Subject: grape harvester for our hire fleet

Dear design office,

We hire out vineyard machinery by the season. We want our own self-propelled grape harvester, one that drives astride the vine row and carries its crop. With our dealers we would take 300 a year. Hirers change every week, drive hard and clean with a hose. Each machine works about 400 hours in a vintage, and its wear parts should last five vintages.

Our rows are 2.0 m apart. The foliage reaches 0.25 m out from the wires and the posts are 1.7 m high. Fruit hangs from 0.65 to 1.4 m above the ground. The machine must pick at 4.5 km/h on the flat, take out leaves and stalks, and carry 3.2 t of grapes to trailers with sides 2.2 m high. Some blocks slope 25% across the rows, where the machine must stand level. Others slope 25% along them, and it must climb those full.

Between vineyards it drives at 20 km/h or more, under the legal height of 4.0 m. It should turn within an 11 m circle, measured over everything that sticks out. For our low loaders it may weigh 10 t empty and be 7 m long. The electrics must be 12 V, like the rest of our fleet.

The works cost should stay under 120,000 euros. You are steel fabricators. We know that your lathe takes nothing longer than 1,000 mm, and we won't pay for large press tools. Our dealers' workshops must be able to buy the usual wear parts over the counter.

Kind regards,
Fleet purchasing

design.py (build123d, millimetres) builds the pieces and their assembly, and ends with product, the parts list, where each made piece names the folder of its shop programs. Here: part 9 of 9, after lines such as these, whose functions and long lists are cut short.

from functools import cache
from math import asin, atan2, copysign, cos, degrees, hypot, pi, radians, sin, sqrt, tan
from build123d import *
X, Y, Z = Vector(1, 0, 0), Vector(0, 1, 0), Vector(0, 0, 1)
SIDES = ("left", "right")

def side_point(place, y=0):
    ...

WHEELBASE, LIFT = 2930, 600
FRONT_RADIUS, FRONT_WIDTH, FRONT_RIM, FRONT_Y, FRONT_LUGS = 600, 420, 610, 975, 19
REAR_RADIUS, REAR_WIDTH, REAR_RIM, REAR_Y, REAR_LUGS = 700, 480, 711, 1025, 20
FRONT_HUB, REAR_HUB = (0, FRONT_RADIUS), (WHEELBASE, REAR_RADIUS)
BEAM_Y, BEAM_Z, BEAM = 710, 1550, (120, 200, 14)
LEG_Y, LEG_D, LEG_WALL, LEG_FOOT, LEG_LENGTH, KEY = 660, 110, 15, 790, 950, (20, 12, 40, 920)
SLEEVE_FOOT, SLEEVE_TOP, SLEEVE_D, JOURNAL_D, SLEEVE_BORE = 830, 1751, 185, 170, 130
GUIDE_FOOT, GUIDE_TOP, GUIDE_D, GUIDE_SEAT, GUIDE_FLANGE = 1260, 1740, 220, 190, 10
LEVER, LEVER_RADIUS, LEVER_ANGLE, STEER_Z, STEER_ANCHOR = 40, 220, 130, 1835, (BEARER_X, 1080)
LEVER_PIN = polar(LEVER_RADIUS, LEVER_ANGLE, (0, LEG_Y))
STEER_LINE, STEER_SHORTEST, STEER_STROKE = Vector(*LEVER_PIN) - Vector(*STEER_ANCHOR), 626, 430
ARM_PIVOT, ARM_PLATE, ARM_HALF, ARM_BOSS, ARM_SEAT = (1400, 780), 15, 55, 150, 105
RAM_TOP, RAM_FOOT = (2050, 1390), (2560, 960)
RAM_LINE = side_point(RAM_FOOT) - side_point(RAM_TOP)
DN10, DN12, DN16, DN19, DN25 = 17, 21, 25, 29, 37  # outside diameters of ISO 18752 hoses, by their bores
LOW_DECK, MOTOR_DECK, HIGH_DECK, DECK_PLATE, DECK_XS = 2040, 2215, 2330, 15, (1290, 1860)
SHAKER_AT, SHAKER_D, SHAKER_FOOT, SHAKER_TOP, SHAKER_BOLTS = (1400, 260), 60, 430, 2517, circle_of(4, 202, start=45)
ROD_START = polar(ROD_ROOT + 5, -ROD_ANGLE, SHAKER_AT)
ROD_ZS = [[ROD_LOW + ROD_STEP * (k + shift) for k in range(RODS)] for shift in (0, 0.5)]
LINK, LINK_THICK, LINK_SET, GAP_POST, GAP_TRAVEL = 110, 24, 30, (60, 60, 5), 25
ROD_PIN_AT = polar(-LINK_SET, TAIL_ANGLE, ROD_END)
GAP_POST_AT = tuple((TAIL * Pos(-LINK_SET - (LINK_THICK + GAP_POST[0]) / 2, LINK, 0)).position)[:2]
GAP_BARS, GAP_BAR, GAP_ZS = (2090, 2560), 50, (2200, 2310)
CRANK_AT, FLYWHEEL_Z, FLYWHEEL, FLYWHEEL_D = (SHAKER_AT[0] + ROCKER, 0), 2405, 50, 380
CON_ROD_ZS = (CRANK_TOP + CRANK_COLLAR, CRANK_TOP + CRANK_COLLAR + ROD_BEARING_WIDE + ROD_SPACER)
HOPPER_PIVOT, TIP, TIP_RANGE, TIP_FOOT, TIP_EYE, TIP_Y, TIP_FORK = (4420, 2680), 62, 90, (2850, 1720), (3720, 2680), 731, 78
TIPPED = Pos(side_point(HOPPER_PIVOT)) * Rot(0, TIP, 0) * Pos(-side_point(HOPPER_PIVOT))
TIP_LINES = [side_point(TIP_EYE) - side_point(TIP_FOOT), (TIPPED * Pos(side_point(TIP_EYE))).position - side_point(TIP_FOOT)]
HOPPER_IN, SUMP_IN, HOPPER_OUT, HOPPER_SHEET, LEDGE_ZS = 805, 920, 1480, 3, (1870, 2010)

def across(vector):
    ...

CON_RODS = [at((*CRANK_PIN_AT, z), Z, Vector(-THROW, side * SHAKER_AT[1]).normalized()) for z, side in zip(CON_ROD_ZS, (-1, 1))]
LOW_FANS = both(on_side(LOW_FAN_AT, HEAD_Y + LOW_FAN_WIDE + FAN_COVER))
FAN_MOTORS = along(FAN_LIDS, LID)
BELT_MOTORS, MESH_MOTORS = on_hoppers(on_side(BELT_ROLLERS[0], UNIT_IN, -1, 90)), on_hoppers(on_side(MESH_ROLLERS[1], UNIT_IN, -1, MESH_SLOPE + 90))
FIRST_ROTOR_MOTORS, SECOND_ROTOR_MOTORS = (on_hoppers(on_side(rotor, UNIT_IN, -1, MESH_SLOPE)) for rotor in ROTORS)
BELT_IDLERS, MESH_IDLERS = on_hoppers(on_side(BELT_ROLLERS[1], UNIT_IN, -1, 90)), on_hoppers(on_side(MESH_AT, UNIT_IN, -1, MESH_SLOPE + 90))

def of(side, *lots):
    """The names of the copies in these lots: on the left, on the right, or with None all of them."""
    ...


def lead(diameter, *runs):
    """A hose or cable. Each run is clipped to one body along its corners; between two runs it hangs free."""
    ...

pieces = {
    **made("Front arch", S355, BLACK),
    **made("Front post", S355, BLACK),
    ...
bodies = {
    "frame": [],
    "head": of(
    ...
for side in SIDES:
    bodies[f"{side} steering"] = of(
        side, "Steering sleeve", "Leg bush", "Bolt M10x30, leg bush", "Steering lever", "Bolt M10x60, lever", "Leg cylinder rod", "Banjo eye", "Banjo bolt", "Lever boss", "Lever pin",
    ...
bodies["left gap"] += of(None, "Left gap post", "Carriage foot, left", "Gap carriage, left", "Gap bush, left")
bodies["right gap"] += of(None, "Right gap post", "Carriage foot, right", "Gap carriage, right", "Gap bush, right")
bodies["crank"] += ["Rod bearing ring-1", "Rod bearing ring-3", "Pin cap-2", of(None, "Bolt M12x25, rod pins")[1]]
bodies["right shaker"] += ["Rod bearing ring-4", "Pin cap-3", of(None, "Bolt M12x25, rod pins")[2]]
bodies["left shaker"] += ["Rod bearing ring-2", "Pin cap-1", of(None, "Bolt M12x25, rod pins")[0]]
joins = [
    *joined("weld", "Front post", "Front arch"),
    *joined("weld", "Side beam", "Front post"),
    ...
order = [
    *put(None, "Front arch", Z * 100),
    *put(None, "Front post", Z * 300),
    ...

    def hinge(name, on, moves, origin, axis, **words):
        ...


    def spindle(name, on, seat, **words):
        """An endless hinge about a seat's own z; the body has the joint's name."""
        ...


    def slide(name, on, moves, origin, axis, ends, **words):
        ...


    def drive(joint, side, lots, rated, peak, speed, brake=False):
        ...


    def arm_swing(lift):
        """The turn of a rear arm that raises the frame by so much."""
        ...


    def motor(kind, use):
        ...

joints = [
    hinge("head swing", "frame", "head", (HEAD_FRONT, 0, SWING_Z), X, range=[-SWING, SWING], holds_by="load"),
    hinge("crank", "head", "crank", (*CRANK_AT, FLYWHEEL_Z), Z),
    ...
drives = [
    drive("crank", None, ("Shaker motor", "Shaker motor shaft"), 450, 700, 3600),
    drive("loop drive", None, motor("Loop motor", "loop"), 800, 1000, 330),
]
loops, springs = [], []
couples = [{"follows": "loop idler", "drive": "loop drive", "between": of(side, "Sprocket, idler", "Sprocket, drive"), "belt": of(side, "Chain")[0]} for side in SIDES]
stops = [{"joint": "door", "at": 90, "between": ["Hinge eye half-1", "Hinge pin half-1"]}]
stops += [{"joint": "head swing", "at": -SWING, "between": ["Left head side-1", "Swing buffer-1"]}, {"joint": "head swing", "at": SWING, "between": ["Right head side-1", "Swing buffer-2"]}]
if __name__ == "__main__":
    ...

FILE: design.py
    for k, (side, s) in enumerate(zip(SIDES, (-1, 1))):
        beam, tip, tipped_by = s * BEAM_Y, s * TIP_Y, TIP * k
        steer_line, tip_line = Vector(STEER_LINE.X, s * STEER_LINE.Y), TIP_LINES[k]
        joints += [
            hinge(f"{side} steering", "frame", f"{side} steering", (0, s * LEG_Y, GUIDE_TOP), Z * -s, range=[-60, 90]),
            slide(f"{side} front lift", f"{side} steering", f"{side} leg", (0, s * LEG_Y, SLEEVE_FOOT), -Z, [0, LIFT]),
            hinge(f"{side} front wheel", f"{side} leg", f"{side} front wheel", side_point(FRONT_HUB, s * FRONT_Y), -Y),
            hinge(f"{side} steering barrel", "frame", f"{side} steering barrel", (STEER_ANCHOR[0], s * STEER_ANCHOR[1], STEER_Z), Z, range=[-25, 25]),
            slide(f"{side} steering stroke", f"{side} steering barrel", f"{side} steering rod", (LEVER_PIN[0], s * LEVER_PIN[1], STEER_Z), steer_line, [STEER_SHORTEST - STEER_LINE.length + end for end in (0, STEER_STROKE)]),
            hinge(f"{side} rear lift", "frame", f"{side} rear arm", side_point(ARM_PIVOT, beam), Y, range=[0, arm_swing(LIFT)]),
            hinge(f"{side} rear wheel", f"{side} rear arm", f"{side} rear wheel", side_point(REAR_HUB, s * REAR_Y), -Y),
            hinge(f"{side} arm barrel", "frame", f"{side} arm barrel", side_point(RAM_TOP, beam), Y, range=[-1, 25]),
            slide(f"{side} arm stroke", f"{side} arm barrel", f"{side} arm rod", side_point(RAM_FOOT, beam), RAM_LINE, [-4, 370]),
            hinge(f"{side} hopper", "frame", f"{side} hopper", side_point(HOPPER_PIVOT, s * HOPPER_IN), Y, range=[-tipped_by, TIP_RANGE - tipped_by]),
            hinge(f"{side} tipping barrel", "frame", f"{side} tipping barrel", side_point(TIP_FOOT, tip), Y, range=[-10, 10]),
            slide(f"{side} tipping stroke", f"{side} tipping barrel", f"{side} tipping rod", side_point(TIP_FOOT, tip) + tip_line, tip_line, [TIP_LINES[0].length - tip_line.length + end for end in (-3, 997)]),
            hinge(f"{side} shaker", "head", f"{side} shaker", (SHAKER_AT[0], s * SHAKER_AT[1], HIGH_DECK), Z, range=[-18, 18]),
            hinge(f"{side} con rod", "crank", f"{side} con rod", CON_RODS[k].position, Z),
            slide(f"{side} rod gap", "head", f"{side} gap", (GAP_POST_AT[0], s * GAP_POST_AT[1], GAP_BARS[0]), Y * s, [-GAP_TRAVEL, GAP_TRAVEL]),
            spindle(f"{side} lower fan", "head", LOW_FANS[k]),
            *(spindle(f"{side} {name}", f"{side} hopper", seats[k]) for name, seats in (("upper fan", FAN_MOTORS), ("belt drive", BELT_MOTORS), ("belt idler", BELT_IDLERS), ("mesh drive", MESH_MOTORS), ("mesh idler", MESH_IDLERS), ("first rotor", FIRST_ROTOR_MOTORS), ("second rotor", SECOND_ROTOR_MOTORS))),
        ]
        loops += [
            {"between": [f"{side} steering rod", f"{side} steering"], "at": [LEVER_PIN[0], s * LEVER_PIN[1], STEER_Z], "axis": Z},
            {"between": [f"{side} arm rod", f"{side} rear arm"], "at": side_point(RAM_FOOT, beam), "axis": Y},
            {"between": [f"{side} tipping rod", f"{side} hopper"], "at": side_point(TIP_FOOT, tip) + tip_line, "axis": Y},
            {"between": [f"{side} con rod", f"{side} shaker"], "at": [CRANK_AT[0], s * SHAKER_AT[1], CON_ROD_ZS[k]], "axis": Z},
        ]
        couples += [
            {"follows": f"{side} belt idler", "drive": f"{side} belt drive", "between": of(side, "Belt roller, belt idler", "Belt roller, belt drive"), "belt": of(side, "Cleaning belt")[0]},
            {"follows": f"{side} mesh idler", "drive": f"{side} mesh drive", "between": of(side, "Mesh roller, mesh idler", "Mesh roller, mesh drive"), "belt": of(side, "Destemmer mesh")[0]},
        ]
        springs += [{"copy": rod, "from": [f"{side} shaker", [ROD_START[0], s * ROD_START[1], z]], "to": [f"{side} gap", [ROD_PIN_AT[0], s * ROD_PIN_AT[1], z]]} for rod, z in zip(of(side, "Bow rod"), ROD_ZS[k])]
        stops += [{"joint": f"{side} hopper", "at": -tipped_by, "between": of(side, "Hopper foot", "Hopper rest")}]
        drives += [
            drive(f"{side} front wheel", side, ("Front motor", "Front hub"), 4000, 5200, 660),
            drive(f"{side} rear wheel", side, ("Rear motor", "Rear hub"), 11000, 14000, 570, True),
            drive(f"{side} steering", side, ("Steering cylinder barrel", "Steering cylinder rod"), 3500, 4500, 30, True),
            drive(f"{side} front lift", side, ("Leg cylinder barrel", "Leg cylinder rod"), 56000, 65000, 80, True),
            drive(f"{side} rear lift", side, ("Arm cylinder barrel", "Arm cylinder rod"), 100000, 118000, 4, True),
            drive(f"{side} hopper", side, ("Tipping cylinder barrel", "Tipping cylinder rod"), 44000, 51000, 7, True),
            drive(f"{side} rod gap", side, ("Gap actuator", "Gap actuator rod"), 4500, 6000, 10, True),
            *(drive(f"{side} {fan}", side, motor("Fan motor", fan), 35, 45, 12000) for fan in ("lower fan", "upper fan")),
            *(drive(f"{side} {joint}", side, motor("Orbital motor", use), 250, 350, 1100) for joint, use in (("belt drive", "belt"), ("mesh drive",) * 2)),
            *(drive(f"{side} {rotor}", side, motor("Orbital motor", rotor), 250, 350, 2200) for rotor in ("first rotor", "second rotor")),
        ]

    def on_both(**moves):
        return {f"{side} {joint.replace('_', ' ')}": value for joint, value in moves.items() for side in SIDES}

    def harvest(turns):
        """Belts and meshes carry the crop rearward and each fan follows its scroll, so the left motors turn against the right ones."""
        right = {"upper fan": -360, "lower fan": -360, "belt drive": -180, "mesh drive": -180, "first rotor": 240, "second rotor": 240}
        return {"crank": 360 * turns, "loop drive": -72 * turns, **{f"{side} {joint}": s * angle * turns for joint, angle in right.items() for side, s in zip(SIDES, (-1, 1))}}

    show = [
        {"move": {"right hopper": -TIP, **on_both(rod_gap=-15)}, "seconds": 1.2},
        {"move": {"roll": 1600, **harvest(5)}, "seconds": 2.2, "steady": True},
        {"move": {"left steering": 40, "right steering": -30, "head swing": 2}, "seconds": 0.6},
        {"move": {**on_both(steering=0, front_lift=LIFT / 3, rear_lift=arm_swing(LIFT / 3)), "head swing": 0}, "seconds": 0.8},
        {"move": {**on_both(front_lift=0, rear_lift=0), "left hopper": TIP_RANGE, "right hopper": TIP_RANGE - TIP}, "seconds": 1.5},
    ]

    # Supply: one 12 V rail from the 180 Ah battery and the engine's 120 A alternator, fused at the battery, on a 25 mm2 pair to the console. The starter has its own 70 mm2 pair.
    # The console's key, seat switch and stop button switch the 60 A drive rail; off, the pump goes to neutral, all spools centre, the spring brakes close and the gap actuators stop.
    # Carrier controller (16 A): 16 PWM outputs of 1 A on the carrier coil loom, for the four lifts, both hoppers, the upper fans, the belts and meshes, the wheel motors' speed shift
    #   and the brake release. The pump's stroke (all four wheel motors) and the sections for the rotors and the right steering cylinder have their own CAN drivers, fed from the same loom.
    #   On CAN, which also feeds them: the four wheel pulses, the stroke sensors in both legs, both arm cylinders and both steering cylinders, the inclinometer, the ground sensor and the radar.
    # Steering: the column's metering unit feeds the left cylinder; the controller reads its stroke and sets the right one to the angle at which both wheels roll about one centre.
    # Levelling: the controller holds the inclinometer at zero with the four lifts, and closes each one's loop on its stroke sensor.
    #   When one lift lags its set stroke by 30 mm, the controller stops all four and the wheels.
    # Head controller (4 A): outputs on the head coil loom for the shaker, the basket loops and both lower fans; inputs from the shaker pickup and the loop pulse sensor.
    # Gap actuators: 20 A each from the drive rail, with their own CAN drivers.
    # Lamps, beacon, wiper and camera: 25 A from the console's lamp panel, on the headlamp, tail and roof looms. Each board makes its own 5 V, 0.3 A.
    # Oil: 420 bar in the wheel circuit, whose two-speed motors take 286 l/min on the road of the pump's 308; 210 bar at the valves, of which two motors in series need 196. All runs
    hopper_runs = {
        "fan feed": [(4330, -691, 2880), (3970, -691, 2880), (3970, -691, 3450), (3970, -1250, 3450), (2440, -1250, 3450), (2440, -1250, 3570), (2330, -1250, 3570), (2330, -1140, 3570), (2330, -1140, 3441), (2271, -1140, 3441)],
        "fan return": [(4330, -716, 2880), (3970, -716, 2880), (3970, -716, 3400), (3970, -1270, 3400), (2410, -1270, 3400), (2410, -1270, 3580), (2130, -1270, 3580), (2130, -1140, 3580), (2130, -1140, 3441), (2189, -1140, 3441)],
        "belt feed": [(4330, -741, 2880), (3950, -741, 2880), (3950, -741, 3410), (3950, -1250, 3410), (2440, -1250, 3410), (2440, -910, 3410), (1940, -910, 3410), (1940, -910, 3110), (1940, -780, 3110), (1940, -780, 2560), (1530, -780, 2560)],
        "mesh return": [(4330, -766, 2880), (4100, -766, 2880), (4100, -780, 3033), (4182, -780, 3066)],
        "rotor feed": [(4330, -666, 2880), (3900, -666, 2880), (3760, -780, 2895), (3550, -780, 2895), (3521, -780, 2966)],
        "belt to mesh drive": [(1430, -780, 2560), (1370, -780, 2560), (1370, -780, 2670), (1920, -780, 2670), (1920, -780, 3100), (1920, -890, 3100), (1920, -890, 3430), (2430, -890, 3430), (2430, -1280, 3430), (3990, -1280, 3430), (3990, -780, 3430), (4320, -780, 3430), (4320, -780, 3121), (4274, -780, 3103)],
        "first rotor to second rotor": [(3484, -780, 3059), (3472, -780, 3087), (3472, -780, 3220), (3670, -780, 3220), (3670, -780, 2950), (3894, -780, 2950), (3894, -780, 3084), (3883, -780, 3112)],
        "second rotor to the return": [(3845, -780, 3205), (3800, -780, 3315), (4020, -780, 3315), (4020, -773, 2957), (4100, -773, 2957)],
    }

    lower_fan_runs = (
        [(1535, 112, 3045), (1535, 112, 3260), (1535, 550, 3260), (1535, 550, 2500), (2460, 550, 2500), (2460, 660, 2500), (2460, 660, 1900), (2460, 540, 1900), (2460, 540, 1360), (2820, 540, 1360), (2820, 664, 1360), (2986, 664, 1360), (2986, 664, 1275)],
        [(1585, 112, 3045), (1585, 112, 3140), (1585, 220, 3140), (1480, 220, 3140), (1480, 540, 3140), (1480, 540, 2480), (2480, 540, 2480), (2480, 664, 2480), (2480, 664, 1900), (2480, 560, 1900), (2820, 560, 1900), (2820, 560, 1380), (2820, 664, 1380), (3014, 664, 1380), (3014, 664, 1275)],
    )

    def on_hopper(side, name):
        return f"{side} hopper", [Vector(p) if side == "left" else (TIPPED * Pos(across(Vector(p)))).position for p in hopper_runs[name]]

    cables = [
        # Closed-circuit wheel drive, brake release and main lines. The front hoses hang from the frame beside the sleeve, and turn up in a loop that rolls with the lift to risers on the motor
        lead(DN12, ("frame", [(620, 1045, 2083), (620, 1120, 2083), (620, 1120, 2280), (620, 660, 2280), (620, 660, 2083), (620, -500, 2083), (620, -500, 1920), (840, -500, 1920), (840, -500, 1540), (50, -500, 1540), (50, -500, 1280)]), ("left steering", [(50, -505, 990), (50, -505, 480)]), ("left leg", [(230, -545, 820), (230, -545, 920), (50, -545, 920), (50, -545, 580), (50, -620, 580)])),  # left front motor, feed
        lead(DN12, ("frame", [(740, 980, 2248), (740, 980, 2380), (600, 980, 2380), (600, 606, 2380), (600, 606, 2540), (740, 606, 2540), (740, -620, 2540), (940, -620, 2540), (940, -620, 1860), (940, -880, 1860), (620, -880, 1860), (620, -500, 1860), (-50, -500, 1860), (-50, -500, 1280)]), ("left steering", [(-50, -505, 990), (-50, -505, 480)]), ("left leg", [(-230, -545, 820), (-230, -545, 920), (-50, -545, 920), (-50, -545, 580), (-50, -620, 580)])),  # left front motor, return
        lead(13, ("frame", [(840, 880, 2043), (840, 880, 1960), (960, 880, 1960), (960, 780, 1960), (960, 780, 2060), (860, 780, 2060), (860, -540, 2060), (860, -540, 1660), (120, -540, 1660), (120, -620, 1660), (120, -620, 1740), (120, -500, 1740), (20, -500, 1740), (20, -500, 1280)]), ("left steering", [(20, -505, 990), (20, -505, 480)]), ("left leg", [(265, -545, 820), (265, -545, 950), (20, -545, 950), (20, -545, 540), (20, -620, 540)])),  # left front case drain
        lead(10, ("frame", [(740, 880, 2248), (740, 880, 2280), (740, 540, 2280), (660, 540, 2280), (660, -820, 2280), (660, -820, 1840), (580, -820, 1840), (580, -500, 1840), (120, -500, 1840), (120, -500, 1760), (-20, -500, 1760), (-20, -500, 1280)]), ("left steering", [(-20, -505, 990), (-20, -505, 480)]), ("left leg", [(-265, -545, 820), (-265, -545, 950), (-20, -545, 950), (-20, -545, 540), (-20, -620, 540)])),  # left front speed shift
        lead(DN12, ("frame", [(740, 1000, 2038), (740, 1000, 1940), (600, 1000, 1940), (600, 780, 1940), (50, 780, 1940), (50, 500, 1940), (50, 500, 1280)]), ("right steering", [(50, 505, 990), (50, 505, 480)]), ("right leg", [(230, 545, 820), (230, 545, 920), (50, 545, 920), (50, 545, 580), (50, 620, 580)])),  # right front motor, feed
        lead(DN12, ("frame", [(760, 960, 2038), (760, 960, 1960), (620, 960, 1960), (620, 740, 1960), (-50, 740, 1960), (-50, 500, 1960), (-50, 500, 1280)]), ("right steering", [(-50, 505, 990), (-50, 505, 480)]), ("right leg", [(-230, 545, 820), (-230, 545, 920), (-50, 545, 920), (-50, 545, 580), (-50, 620, 580)])),  # right front motor, return
        lead(13, ("frame", [(660, 900, 2038), (660, 900, 1840), (540, 900, 1840), (540, 580, 1840), (20, 580, 1840), (20, 500, 1840), (20, 500, 1280)]), ("right steering", [(20, 505, 990), (20, 505, 480)]), ("right leg", [(265, 545, 820), (265, 545, 950), (20, 545, 950), (20, 545, 540), (20, 620, 540)])),  # right front case drain
        lead(10, ("frame", [(680, 880, 2038), (680, 880, 1980), (600, 880, 1980), (600, 760, 1980), (-20, 760, 1980), (-20, 500, 1980), (-20, 500, 1280)]), ("right steering", [(-20, 505, 990), (-20, 505, 480)]), ("right leg", [(-265, 545, 820), (-265, 545, 950), (-20, 545, 950), (-20, 545, 540), (-20, 620, 540)])),  # right front speed shift
        lead(DN19, ("frame", [(740, 940, 2248), (740, 940, 2500), (740, -820, 2500), (740, -820, 1920), (1000, -820, 1920), (1000, -606, 1920), (1000, -606, 660), (1400, -606, 660)]), ("left rear arm", [(1700, -606, 670), (2930, -555, 660), (2930, -650, 660)])),  # left rear motor, feed
        lead(DN19, ("frame", [(720, 900, 2248), (720, 900, 2340), (720, 720, 2340), (500, 720, 2340), (500, 80, 2340), (700, 80, 2340), (700, -880, 2340), (700, -880, 1920), (1040, -880, 1920), (1040, -606, 1920), (1040, -606, 700), (1400, -606, 700)]), ("left rear arm", [(1700, -606, 710), (2930, -555, 740), (2930, -650, 740)])),  # left rear motor, return
        lead(10, ("frame", [(760, 880, 2248), (760, 880, 2280), (760, 800, 2280), (860, 800, 2280), (860, 800, 2080), (860, -620, 2080), (860, -620, 1600), (980, -620, 1600), (980, -620, 750), (980, -540, 750), (1140, -540, 750), (1140, -606, 750), (1400, -606, 750)]), ("left rear arm", [(1700, -606, 760), (2860, -605, 760), (2860, -650, 760)])),  # left brake
        lead(13, ("frame", [(700, 920, 2248), (700, 920, 2380), (620, 920, 2380), (620, 620, 2380), (620, 620, 2120), (620, -520, 2120), (620, -520, 1980), (860, -520, 1980), (860, -520, 1640), (860, -606, 1640), (860, -606, 730), (980, -606, 730), (980, -520, 730), (1140, -520, 730), (1140, -606, 730), (1400, -606, 730)]), ("left rear arm", [(1700, -606, 740), (2860, -605, 700), (2860, -650, 700)])),  # left rear case drain
        lead(10, ("frame", [(880, 880, 2043), (880, 880, 2000), (880, 680, 2000), (960, 680, 2000), (960, 680, 2100), (860, 680, 2100), (860, -680, 2100), (860, -680, 1720), (1080, -680, 1720), (1080, -606, 1720), (1080, -606, 765), (1400, -606, 765)]), ("left rear arm", [(1700, -606, 775), (2900, -605, 775), (2900, -650, 775)])),  # left rear speed shift
        lead(DN19, ("frame", [(760, 1045, 2083), (760, 1140, 2083), (1000, 1140, 2083), (1000, 860, 2083), (1000, 860, 1760), (1000, 606, 1760), (1000, 606, 660), (1400, 606, 660)]), ("right rear arm", [(1700, 606, 670), (2930, 555, 660), (2930, 650, 660)])),  # right rear motor, feed
        lead(DN19, ("frame", [(760, 900, 2038), (760, 900, 1940), (1040, 900, 1940), (1040, 900, 1760), (1040, 606, 1760), (1040, 606, 700), (1400, 606, 700)]), ("right rear arm", [(1700, 606, 710), (2930, 555, 740), (2930, 650, 740)])),  # right rear motor, return
        lead(10, ("frame", [(880, 900, 2043), (880, 900, 1980), (880, 630, 1980), (880, 630, 750), (960, 630, 750), (960, 540, 750), (1140, 540, 750), (1140, 606, 750), (1400, 606, 750)]), ("right rear arm", [(1700, 606, 760), (2860, 605, 760), (2860, 650, 760)])),  # right brake
        lead(13, ("frame", [(860, 880, 2043), (860, 880, 2000), (860, 606, 2000), (860, 606, 730), (980, 606, 730), (980, 520, 730), (1140, 520, 730), (1140, 606, 730), (1400, 606, 730)]), ("right rear arm", [(1700, 606, 740), (2860, 605, 700), (2860, 650, 700)])),  # right rear case drain
        lead(10, ("frame", [(880, 980, 2043), (880, 980, 1800), (880, 680, 1800), (1100, 680, 1800), (1100, 606, 1800), (1100, 606, 765), (1400, 606, 765)]), ("right rear arm", [(1700, 606, 775), (2900, 605, 775), (2900, 650, 775)])),  # right rear speed shift
        lead(76, ("frame", [(1430, 940, 1154), (1430, 940, 1300), (1210, 940, 1560), (1210, 940, 2143), (970, 940, 2143)])),  # oil suction
        lead(DN25, ("frame", [(860, 940, 2243), (860, 940, 2360), (860, 1200, 2360), (860, 1200, 2000), (540, 1200, 2000), (540, 1200, 2310), (775, 1200, 2310), (775, 492, 2310)])),  # pump to carrier valves
        lead(DN25, ("frame", [(725, 492, 2310), (725, 650, 2310), (460, 650, 2310), (460, 650, 2020), (-220, 650, 2020), (-220, 650, 2335), (-350, 650, 2335)])),  # carrier valves to oil cooler
        lead(DN25, ("frame", [(-350, 650, 1960), (-180, 650, 1960), (-180, 1200, 1960), (960, 1200, 1960), (960, 1200, 1280), (1430, 1200, 1280), (1430, 1200, 1154)])),  # oil cooler to tank
        lead(DN25, ("frame", [(820, 900, 2243), (820, 900, 2640), (820, 260, 2640), (540, 260, 2640), (540, 0, 2640), (540, 0, 2380), (780, 0, 2380), (780, 0, 2520)]), ("head", [(940, 0, 2660), (1310, 0, 2940), (1510, 0, 2940)])),  # head feed
        lead(DN25, ("frame", [(680, 880, 2248), (680, 880, 2380), (680, 400, 2380), (440, 400, 2380), (440, 75, 2380), (780, 75, 2380), (780, 75, 2520)]), ("head", [(940, 75, 2660), (1310, 75, 2940), (1510, 75, 2940)])),  # head return
        lead(50, ("frame", [(-140, 940, 2560), (-400, 940, 2560), (-400, 940, 2373)])),  # coolant, hot
        lead(50, ("frame", [(-350, 1145, 1965), (-290, 1145, 1965), (-200, 1075, 2010), (-140, 1075, 2010)])),  # coolant, cold
        lead(76, ("frame", [(490, 1050, 2680), (200, 1050, 2680)])),  # air cleaner to turbocharger
        lead(60, ("frame", [(100, 790, 2680), (-390, 790, 2590), (-390, 790, 2373)])),  # turbocharger to charge-air cooler
        lead(60, ("frame", [(-350, 1145, 2335), (-180, 1080, 2473), (-100, 1080, 2473)])),  # charge-air cooler to manifold
        lead(10, ("frame", [(1210, -940, 1154), (1210, -940, 1203), (800, -940, 1203), (800, -520, 1203), (800, -520, 1960), (800, 520, 1960), (500, 520, 1960), (500, 720, 1960), (130, 720, 1960), (130, 720, 2100), (130, 646, 2100), (130, 646, 2250), (130, 695, 2250)])),  # fuel
        lead(8, ("frame", [(2070, 855, 1060), (2070, 815, 1060), (1480, 815, 1060), (1480, 815, 1320), (840, 815, 1320), (840, 815, 2420), (480, 815, 2420), (480, 815, 2830), (480, 865, 2830), (355, 865, 2830)])),  # urea
        # Steering, lift and tipping
        lead(13, ("frame", [(935, 920, 2218), (935, 920, 2260), (935, 840, 2260), (935, 840, 2140), (620, 840, 2140), (620, 720, 2140), (620, 720, 2040), (620, -440, 2040), (620, -440, 1960), (700, -440, 1960), (700, -540, 1960), (700, -540, 1780), (420, -540, 1780), (420, -640, 1780), (340, -640, 1780), (340, -520, 1780), (340, -520, 1660), (-262, -520, 1660), (-262, -938, 1660), (-262, -938, 1955), (-379, -938, 1955)])),  # steering feed
        lead(13, ("frame", [(935, 960, 2218), (935, 960, 2280), (935, 1040, 2280), (935, 1040, 2020), (620, 1040, 2020), (620, -300, 2020), (620, -300, 1940), (740, -300, 1940), (740, -540, 1940), (740, -540, 1740), (420, -540, 1740), (420, -820, 1740), (420, -820, 1640), (-320, -820, 1640), (-320, -820, 1780), (-400, -820, 1780), (-400, -922, 1780), (-262, -922, 1780), (-262, -922, 1955), (-379, -922, 1955)])),  # steering return
        lead(13, ("frame", [(-375, -938, 1985), (-238, -938, 1985), (-238, -938, 1755), (-238, -1228, 1755), (800, -1228, 1755), (800, -1228, 1835), (717, -1228, 1835)]), ("left steering barrel", [(639, -1123, 1835), (646, -1099, 1835)])),  # left steering cylinder, out
        lead(13, ("frame", [(-375, -922, 1985), (-238, -922, 1985), (-238, -922, 1755), (-320, -922, 1755), (-320, -1247, 1755), (760, -1247, 1755), (760, -1247, 1835), (705, -1247, 1835)]), ("left steering barrel", [(605, -1113, 1835), (613, -1089, 1835)])),  # left steering cylinder, in
        lead(13, ("frame", [(725, 355, 2390), (725, 355, 2440), (640, 355, 2440), (640, 355, 2260), (640, 800, 2260), (640, 800, 1920), (640, 1080, 1920), (800, 1080, 1920), (800, 1228, 1920), (800, 1228, 1835), (717, 1228, 1835)]), ("right steering barrel", [(639, 1123, 1835), (646, 1099, 1835)])),  # right steering cylinder, out
        lead(13, ("frame", [(775, 355, 2390), (775, 355, 2480), (580, 355, 2480), (580, 540, 2480), (580, 540, 1860), (580, 920, 1860), (800, 920, 1860), (800, 920, 1740), (800, 1247, 1740), (800, 1247, 1835), (705, 1247, 1835)]), ("right steering barrel", [(605, 1113, 1835), (613, 1089, 1835)])),  # right steering cylinder, in
        lead(13, ("frame", [(725, 205, 2390), (725, 205, 2440), (620, 205, 2440), (620, 205, 2140), (620, -540, 2140), (620, -540, 1980), (760, -540, 1980), (760, -540, 1700), (240, -540, 1700), (240, -620, 1700), (160, -620, 1700), (160, -490, 1700), (80, -490, 1700), (80, -490, 1606), (130, -490, 1606)]), ("left steering", [(92, -553, 1802), (32, -622, 1802)])),  # left leg, through its banjo and hollow rod
        lead(13, ("frame", [(775, 205, 2390), (775, 205, 2440), (775, 120, 2440), (775, 120, 2320), (775, -640, 2320), (880, -640, 2320), (880, -640, 1880), (880, -800, 1880), (1000, -800, 1880), (1000, -800, 1360), (2060, -800, 1360), (2060, -800, 1242), (2060, -908, 1242), (2106, -908, 1242)]), ("left arm barrel", [(2226, -788, 1242), (2226, -763, 1242)])),  # left arm cylinder
        lead(13, ("frame", [(725, 235, 2390), (725, 235, 2440), (640, 235, 2440), (640, 235, 2300), (640, -400, 2300), (640, -400, 2380), (800, -400, 2380), (800, -660, 2380), (800, -660, 2300), (900, -660, 2300), (900, -660, 1680), (2610, -650, 1680), (2610, -731, 1680), (2610, -731, 1921), (2672, -731, 1921)]), ("left tipping barrel", [(2884, -731, 1865), (2902, -731, 1848)])),  # left tipping cylinder, raise
        lead(13, ("frame", [(775, 235, 2390), (775, 235, 2480), (860, 235, 2480), (860, -100, 2480), (860, -100, 2240), (860, -740, 2240), (860, -740, 1680), (860, -820, 1680), (1540, -820, 1680), (1540, -731, 1680), (2560, -731, 1680), (2560, -731, 1958), (2705, -731, 1958)]), ("left tipping barrel", [(2917, -731, 1902), (2936, -731, 1885)])),  # left tipping cylinder, lower
        lead(13, ("frame", [(725, 475, 2390), (725, 475, 2440), (600, 475, 2440), (600, 475, 1940), (600, 660, 1940), (80, 660, 1940), (80, 490, 1940), (80, 490, 1606), (130, 490, 1606)]), ("right steering", [(92, 553, 1802), (32, 622, 1802)])),  # right leg, through its banjo and hollow rod
        lead(13, ("frame", [(775, 475, 2390), (775, 475, 2480), (775, 820, 2480), (900, 820, 2480), (900, 820, 1360), (2044, 820, 1360), (2044, 820, 1242), (2044, 908, 1242), (2106, 908, 1242)]), ("right arm barrel", [(2226, 788, 1242), (2226, 763, 1242)])),  # right arm cylinder
        lead(13, ("frame", [(725, 445, 2390), (725, 445, 2440), (725, 620, 2440), (940, 620, 2440), (940, 620, 1660), (940, 720, 1660), (1200, 720, 1660), (1200, 640, 1660), (2580, 640, 1660), (2580, 731, 1660), (2580, 731, 1916), (2661, 731, 1916)]), ("right tipping barrel", [(2873, 731, 1867), (2893, 731, 1852)])),  # right tipping cylinder, raise
        lead(13, ("frame", [(775, 445, 2390), (775, 445, 2440), (860, 445, 2440), (860, 445, 2220), (860, 720, 2220), (960, 720, 2220), (960, 720, 1700), (960, 820, 1700), (2640, 820, 1700), (2640, 820, 1955), (2640, 731, 1955), (2692, 731, 1955)]), ("right tipping barrel", [(2904, 731, 1906), (2924, 731, 1891)])),  # right tipping cylinder, lower
        # Head motors
        lead(DN19, ("head", [(1535, -38, 3045), (1535, -38, 3320), (1900, -38, 3320), (1900, -38, 2980), (1900, -240, 2980), (1900, -240, 2145), (1550, -240, 2145), (1550, -50, 2145)])),  # shaker feed
        lead(DN19, ("head", [(1585, -38, 3045), (1585, -38, 3260), (1900, -38, 3260), (1900, 240, 3260), (1900, 240, 2145), (1550, 240, 2145), (1550, 50, 2145)])),  # shaker return
        lead(DN10, ("head", [(1535, 38, 3045), (1535, 38, 3280), (1535, 598, 3280), (1535, 598, 2440), (3320, 598, 2440), (3320, 598, 3050), (3264, 598, 3050)])),  # basket loops feed
        lead(DN10, ("head", [(1585, 38, 3045), (1585, 38, 3360), (1585, 598, 3360), (1585, 598, 2460), (3100, 598, 2460), (3100, 598, 3050), (3164, 598, 3050)])),  # basket loops return
        *(lead(DN10, ("head", [(x, s * y, z) for x, y, z in run])) for s in (-1, 1) for run in lower_fan_runs),  # lower fans, feed and return
        # Upper fans, belts and destemmers. On each hopper the belt and the mesh run in series, and so do the two rotors
        lead(DN10, ("frame", [(725, 265, 2390), (725, 265, 2460), (725, -630, 2460), (900, -630, 2460), (900, -630, 1680), (3640, -630, 1680), (3640, -760, 1680), (3640, -760, 2340), (4100, -760, 2340), (4100, -551, 2340), (4100, -551, 2558), (4480, -551, 2558), (4480, -551, 2640)]), on_hopper("left", "fan feed")),
        lead(DN10, ("frame", [(775, 265, 2390), (775, 265, 2460), (660, 265, 2460), (660, 120, 2460), (660, 120, 2300), (660, -680, 2300), (900, -680, 2300), (900, -680, 1740), (1040, -680, 1740), (1040, -800, 1740), (1040, -800, 1620), (3940, -800, 1620), (3940, -800, 2060), (4080, -800, 2060), (4080, -576, 2060), (4080, -576, 2558), (4480, -576, 2558), (4480, -576, 2640)]), on_hopper("left", "fan return")),
        lead(DN10, ("frame", [(725, 295, 2390), (725, 295, 2460), (620, 295, 2460), (620, 295, 2340), (620, 640, 2340), (920, 640, 2340), (920, 640, 1680), (3640, 640, 1680), (3640, 640, 2320), (3860, 640, 2320), (3860, -601, 2320), (4160, -601, 2320), (4160, -601, 2558), (4480, -601, 2558), (4480, -601, 2640)]), on_hopper("left", "belt feed")),
        lead(DN16, ("frame", [(775, 295, 2390), (775, 295, 2620), (775, -626, 2620), (980, -626, 2620), (980, -626, 1920), (1140, -626, 1920), (1140, -626, 1720), (3620, -626, 1720), (3620, -626, 2360), (4160, -626, 2360), (4160, -626, 2558), (4480, -626, 2558), (4480, -626, 2640)]), on_hopper("left", "mesh return")),
        lead(DN12, ("frame", [(725, 325, 2390), (725, 325, 2460), (725, 500, 2460), (580, 500, 2460), (580, 500, 1800), (580, 880, 1800), (580, 880, 1620), (4020, 880, 1620), (4020, 540, 1620), (4020, 540, 2420), (4180, 540, 2420), (4180, -526, 2420), (4180, -526, 2558), (4480, -526, 2558), (4480, -526, 2640)]), on_hopper("left", "rotor feed")),
        lead(DN10, ("frame", [(725, 385, 2390), (725, 385, 2460), (540, 385, 2460), (540, 540, 2460), (540, 540, 1820), (540, 860, 1820), (940, 860, 1820), (940, 860, 1640), (4000, 860, 1640), (4000, 551, 1640), (4000, 551, 2558), (4480, 551, 2558), (4480, 551, 2640)]), on_hopper("right", "fan feed")),
        lead(DN10, ("frame", [(775, 385, 2390), (775, 385, 2540), (940, 385, 2540), (940, 385, 2660), (940, 700, 2660), (940, 700, 2100), (940, 820, 2100), (940, 820, 1660), (4040, 820, 1660), (4040, 576, 1660), (4040, 576, 2558), (4480, 576, 2558), (4480, 576, 2640)]), on_hopper("right", "fan return")),
        lead(DN10, ("frame", [(725, 415, 2390), (725, 415, 2460), (560, 415, 2460), (560, 540, 2460), (560, 540, 1840), (560, 840, 1840), (920, 840, 1840), (920, 840, 1640), (3980, 840, 1640), (3980, 601, 1640), (3980, 601, 2558), (4480, 601, 2558), (4480, 601, 2640)]), on_hopper("right", "belt feed")),
        lead(DN16, ("frame", [(775, 415, 2390), (775, 415, 2520), (775, 626, 2520), (960, 626, 2520), (960, 626, 1860), (1140, 626, 1860), (1140, 626, 1700), (3580, 626, 1700), (3580, 626, 2360), (3980, 626, 2360), (3980, 626, 2558), (4480, 626, 2558), (4480, 626, 2640)]), on_hopper("right", "mesh return")),
        lead(DN12, ("frame", [(775, 325, 2390), (775, 325, 2600), (775, 660, 2600), (940, 660, 2600), (940, 660, 1680), (940, 800, 1680), (3960, 800, 1680), (3960, 526, 1680), (3960, 526, 2558), (4480, 526, 2558), (4480, 526, 2640)]), on_hopper("right", "rotor feed")),
        *(lead(size, on_hopper(side, name)) for side in SIDES for size, name in ((DN10, "belt to mesh drive"), (DN12, "first rotor to second rotor"), (DN12, "second rotor to the return"))),
        # 12 V supply and CAN
        lead(14, ("frame", [(1210, 910, 906), (1210, 910, 1000), (1210, 800, 1000), (920, 800, 1000), (920, 800, 1980), (920, 1120, 1980), (160, 1120, 1980), (160, 1120, 2083), (210, 1120, 2083)])),  # starter and alternator, plus
        lead(14, ("frame", [(1090, 910, 906), (1090, 910, 972), (1090, 680, 972), (820, 680, 972), (820, 840, 972), (820, 840, 1780), (820, 1160, 1780), (660, 1160, 1780), (660, 1160, 1940), (144, 1160, 1940), (144, 1160, 2083), (210, 1160, 2083)])),  # starter and alternator, minus
        lead(10, ("frame", [(1150, 1000, 884), (1150, 1000, 933), (1060, 1000, 933), (1060, 820, 933), (820, 820, 933), (820, 520, 933), (820, 520, 1960), (820, -520, 1960), (820, -520, 1740), (385, -520, 1740), (385, -615, 1740), (385, -615, 1950), (175, -615, 1950)])),  # supply to the console's key and stop button
        lead(10, ("frame", [(1110, 1000, 884), (1110, 1000, 920), (940, 1000, 920), (940, 1000, 1040), (940, 800, 1040), (940, 800, 2040), (860, 800, 2040), (860, -480, 2040), (860, -480, 1940), (760, -480, 1940), (760, -480, 1780), (374, -480, 1780), (374, -605, 1780), (374, -605, 1935), (175, -605, 1935)])),  # minus to the console
        lead(10, ("frame", [(175, -605, 1950), (385, -605, 1950), (385, -605, 1830), (385, -840, 1830), (880, -840, 1830), (880, -620, 1830), (880, -620, 2276), (733, -620, 2276), (733, -305, 2276)])),  # switched supply to the carrier controller
        lead(6, ("frame", [(175, -595, 1950), (385, -595, 1950), (385, -595, 1820), (385, -480, 1820), (700, -480, 1820), (700, -480, 1940), (640, -480, 1940), (640, -480, 2340), (680, -480, 2340), (680, -480, 2276), (767, -480, 2276), (767, -305, 2276)])),  # CAN to the carrier controller
        lead(6, ("frame", [(175, -615, 1965), (396, -615, 1965), (396, -615, 1760), (396, -520, 1760), (720, -520, 1760), (720, -520, 1980), (720, 520, 1980), (620, 520, 1980), (620, 743, 1980), (300, 743, 1980), (300, 743, 2120), (300, 775, 2120)])),  # engine control
        lead(10, ("frame", [(175, -605, 1965), (396, -605, 1965), (396, -605, 1800), (396, -480, 1800), (720, -480, 1800), (720, -480, 1940), (720, -340, 1940), (600, -340, 1940), (600, -340, 2440), (720, -340, 2440), (720, -60, 2440), (800, -60, 2440), (800, -60, 2520)]), ("head", [(930, -60, 2680), (1020, -60, 2680), (1020, -180, 2680), (1020, -180, 2800), (1160, -180, 2800), (1160, -180, 2931), (1680, -180, 2931), (1680, -40, 2931), (1940, -40, 2931), (1940, -158, 2931), (2033, -158, 2931), (2033, -65, 2931)])),  # switched supply to the head controller
        lead(6, ("frame", [(175, -595, 1965), (396, -595, 1965), (396, -595, 1780), (396, -520, 1780), (660, -520, 1780), (660, -520, 1980), (660, -320, 1980), (600, -320, 1980), (600, -320, 2360), (800, -320, 2360), (800, -90, 2360), (800, -90, 2520)]), ("head", [(930, -90, 2680), (962, -90, 2680), (962, -200, 2680), (1040, -200, 2680), (1040, -200, 2800), (1180, -200, 2800), (1180, -200, 2931), (2067, -200, 2931), (2067, -65, 2931)])),  # CAN to the head controller
        lead(10, ("frame", [(175, -615, 1980), (407, -615, 1980), (407, -615, 1820), (407, -720, 1820), (560, -720, 1820), (560, -840, 1820), (660, -840, 1820), (660, -840, 1920), (800, -840, 1920), (800, -840, 2280), (800, -380, 2280), (800, -380, 2380), (800, -120, 2380), (800, -120, 2520)]), ("head", [(930, -120, 2680), (1000, -120, 2680), (1000, -120, 2760), (1140, -120, 2760), (1140, -120, 2840), (1240, -120, 2840), (1240, 200, 2840), (1240, 200, 2920), (1560, 200, 2920), (1560, 500, 2920), (1560, 500, 2360), (2688, 500, 2360), (2688, 60, 2360), (2688, 60, 2200), (2732, 60, 2200)])),  # switched supply and CAN to the gap actuators
        lead(10, ("head", [(2732, 0, 2200), (2688, 0, 2200), (2688, 0, 2310), (2732, 0, 2310)])),  # on to the second actuator
        lead(12, ("frame", [(733, -183, 2276), (733, -73, 2276), (733, -73, 2420), (640, -73, 2420), (640, 40, 2420), (750, 40, 2420), (750, 40, 2310), (750, 188, 2310)])),  # carrier coils
        lead(6, ("frame", [(750, 492, 2350), (750, 520, 2350), (650, 520, 2350), (650, 520, 2280), (650, 940, 2280), (650, 940, 2248)])),  # pump's stroke driver, shift and brake coils
        lead(12, ("head", [(2033, 57, 2931), (2033, 167, 2931), (1668, 167, 2931), (1668, 167, 3100), (1668, 0, 3100), (1668, 0, 2975), (1610, 0, 2975)])),  # head coils
        lead(5, ("head", [(2064, 57, 2931), (2064, 240, 2931), (2064, 240, 2880), (2064, 200, 2880), (1680, 200, 2880), (1680, 200, 2200), (1640, 200, 2200), (1640, 0, 2200), (1640, 0, 2065), (1591, 0, 2065)])),  # shaker pickup
        lead(5, ("head", [(2070, 57, 2931), (2070, 460, 2931), (1760, 460, 2931), (1760, 460, 2640), (1760, 540, 2640), (3214, 540, 2640), (3214, 540, 2940), (3214, 598, 2940), (3214, 598, 3009)])),  # loop pulse sensor
        # The sensors hang on the CAN bus, which also feeds them
        lead(5, ("frame", [(767, -183, 2272), (767, -120, 2272), (767, 0, 2264), (735, 0, 2264)])),  # inclinometer
        lead(5, ("frame", [(770, -183, 2276), (770, -104, 2276), (840, -104, 2276), (840, -700, 2276), (900, -700, 2276), (900, -700, 1840), (900, -800, 1840), (900, -800, 575), (945, -800, 575), (945, -970, 575)])),  # ground sensor
        lead(5, ("frame", [(955, -970, 575), (955, -630, 575), (880, -630, 575), (880, -630, 1320), (880, -540, 1320), (0, -540, 1320), (0, -500, 1320), (0, -500, 1280)]), ("left steering", [(0, -505, 990), (0, -505, 480)]), ("left leg", [(-285, -545, 820), (-285, -545, 965), (0, -545, 965), (0, -545, 660), (0, -620, 660)])),  # left front pulse sensor
        lead(5, ("left leg", [(0, -620, 690), (0, -570, 690), (0, -570, 720), (0, -632, 720), (0, -632, 790)])),  # on to the left leg's stroke sensor
        lead(5, ("frame", [(685, -8, 2264), (640, -8, 2264), (640, -460, 2264), (640, -460, 2340), (640, -500, 2340), (680, -500, 2340), (680, -500, 2280), (680, -820, 2280), (680, -820, 1940), (680, -1266, 1940), (680, -1266, 1880), (800, -1266, 1880), (800, -1266, 1835), (700, -1266, 1835)]), ("left steering barrel", [(572, -1103, 1835), (580, -1079, 1835)])),  # left steering stroke sensor
        lead(5, ("frame", [(965, -970, 575), (965, -930, 575), (965, -930, 540), (820, -930, 540), (820, -930, 1160), (820, -880, 1160), (2000, -880, 1160), (2000, -880, 1268), (2100, -880, 1268)]), ("left arm barrel", [(2195, -788, 1268), (2195, -763, 1268)])),  # left arm stroke sensor
        lead(5, ("frame", [(975, -970, 575), (975, -560, 575), (1120, -560, 575), (1120, -560, 780), (1120, -606, 780), (1400, -606, 780)]), ("left rear arm", [(1700, -606, 790), (2930, -605, 790), (2930, -650, 790)])),  # left rear pulse sensor
        lead(5, ("frame", [(764, -183, 2276), (764, 160, 2276), (800, 160, 2276), (800, 120, 2276), (840, 120, 2276), (840, 620, 2276), (900, 620, 2276), (900, 620, 575), (900, 660, 575), (945, 660, 575), (945, 960, 575)])),  # speed radar
        lead(5, ("frame", [(955, 960, 575), (955, 620, 575), (880, 620, 575), (880, 620, 1320), (880, 540, 1320), (0, 540, 1320), (0, 500, 1320), (0, 500, 1280)]), ("right steering", [(0, 505, 990), (0, 505, 480)]), ("right leg", [(-285, 545, 820), (-285, 545, 965), (0, 545, 965), (0, 545, 660), (0, 620, 660)])),  # right front pulse sensor
        lead(5, ("right leg", [(0, 620, 690), (0, 570, 690), (0, 570, 720), (0, 632, 720), (0, 632, 790)])),  # on to the right leg's stroke sensor
        lead(5, ("frame", [(685, 8, 2264), (640, 8, 2264), (640, 40, 2264), (640, 40, 2220), (640, 620, 2220), (640, 620, 1920), (600, 620, 1920), (600, 1200, 1920), (760, 1200, 1920), (760, 1266, 1920), (800, 1266, 1920), (800, 1266, 1835), (700, 1266, 1835)]), ("right steering barrel", [(572, 1103, 1835), (580, 1079, 1835)])),  # right steering stroke sensor
        lead(5, ("frame", [(965, 960, 575), (965, 920, 575), (965, 920, 540), (1000, 920, 540), (1000, 920, 580), (1000, 800, 580), (1580, 800, 580), (1580, 800, 1268), (2000, 800, 1268), (2000, 880, 1268), (2100, 880, 1268)]), ("right arm barrel", [(2195, 788, 1268), (2195, 763, 1268)])),  # right arm stroke sensor

        lead(5, ("frame", [(975, 960, 575), (975, 620, 575), (975, 620, 780), (975, 560, 780), (1140, 560, 780), (1140, 606, 780), (1400, 606, 780)]), ("right rear arm", [(1700, 606, 790), (2930, 605, 790), (2930, 650, 790)])),  # right rear pulse sensor
        lead(5, ("frame", [(120, -630, 1960), (120, -805, 1960)])),  # seat switch
        # Lamps, wiper and camera
        lead(4, ("frame", [(175, -605, 1980), (407, -605, 1980), (407, -605, 1830), (407, -540, 1830), (-560, -540, 1830), (-560, -1103, 1830), (-615, -1103, 1830), (-615, -1103, 1660), (-655, -1103, 1660)])),  # left headlamp
        lead(4, ("frame", [(-655, -1107, 1660), (-615, -1107, 1660), (-615, -720, 1660), (-615, -720, 1860), (-320, -720, 1860), (-320, -480, 1860), (640, -480, 1860), (640, -480, 1940), (640, -420, 1940), (640, -420, 2000), (640, 560, 2000), (640, 560, 1920), (60, 560, 1920), (60, 600, 1920), (-615, 600, 1920), (-615, 1105, 1920), (-615, 1105, 1660), (-655, 1105, 1660)])),  # right headlamp
        lead(6, ("frame", [(175, -595, 1980), (407, -595, 1980), (407, -595, 1760), (407, -820, 1760), (880, -820, 1760), (880, -623, 1760), (880, -623, 1640), (3900, -623, 1640), (3900, -623, 1725), (3900, -655, 1725)])),  # left tail lamp
        lead(6, ("frame", [(3900, -655, 1755), (3900, -623, 1755), (3910, -623, 2200), (3910, -37, 2200)])),  # rear camera
        lead(6, ("frame", [(3910, 37, 2200), (3910, 623, 2200), (3900, 623, 1740), (3900, 655, 1740)])),  # right tail lamp
        lead(8, ("frame", [(175, -590, 2100), (205, -590, 2100), (205, -590, 2460), (205, -660, 2460), (520, -660, 2460), (520, -360, 2460), (520, -360, 2780), (520, -290, 2780), (520, -290, 3340), (400, -290, 3340), (400, -290, 3440), (400, -150, 3440), (620, -150, 3440), (620, -1350, 3440), (-980, -1350, 3440), (-980, -258, 3440)])),  # roof loom
        *(lead(4, ("frame", [(620, y, 3440), (620, y, 3536), (673, y, 3536), (718, y, 3516)])) for y in (-202, -1242)),  # its branches to the rear work lamps
        *(lead(4, ("frame", [(-980, y, 3440), (-980, y, 3475), (-1066, y, 3475), (-1109, y, 3453)])) for y in (-1298, -1163, -778, -393, -258)),  # to the front work lamps and the wiper
        lead(4, ("frame", [(-980, -420, 3440), (-980, -420, 3578), (-849, -420, 3578), (-856, -418, 3627)])),  # to the beacon
    ]

    product = {
        "name": "Self-propelled straddle grape harvester",
        "yearly": 300,
        "pieces": pieces,
        "bodies": bodies,
        "joins": joins,
        "joints": joints,
        "loops": loops,
        "couples": couples,
        "stops": stops,
        "springs": springs,
        "drives": drives,
        "rolls": {"along": [-1, 0, 0], "wheels": [[f"{side} {end} wheel", *of(side, f"{end.title()} tyre")] for end in ("front", "rear") for side in SIDES]},
        "tools": [{"on": of(side, "Hopper wall")[0], "at": (place * Pos(2800, 1150, 2050)).position, "payload_kg": 1600} for side, place in (("left", Pos(0, -2300, 0)), ("right", TIPPED))],
        "cables": cables,
        "order": order,
        "show": show,
        "spec": {"grams": 9000000, "volts": 12},
        "tolerances": {"together": [["Steering sleeve", "Leg bush"], ["Steering sleeve", "Steering lever"]]},
    }
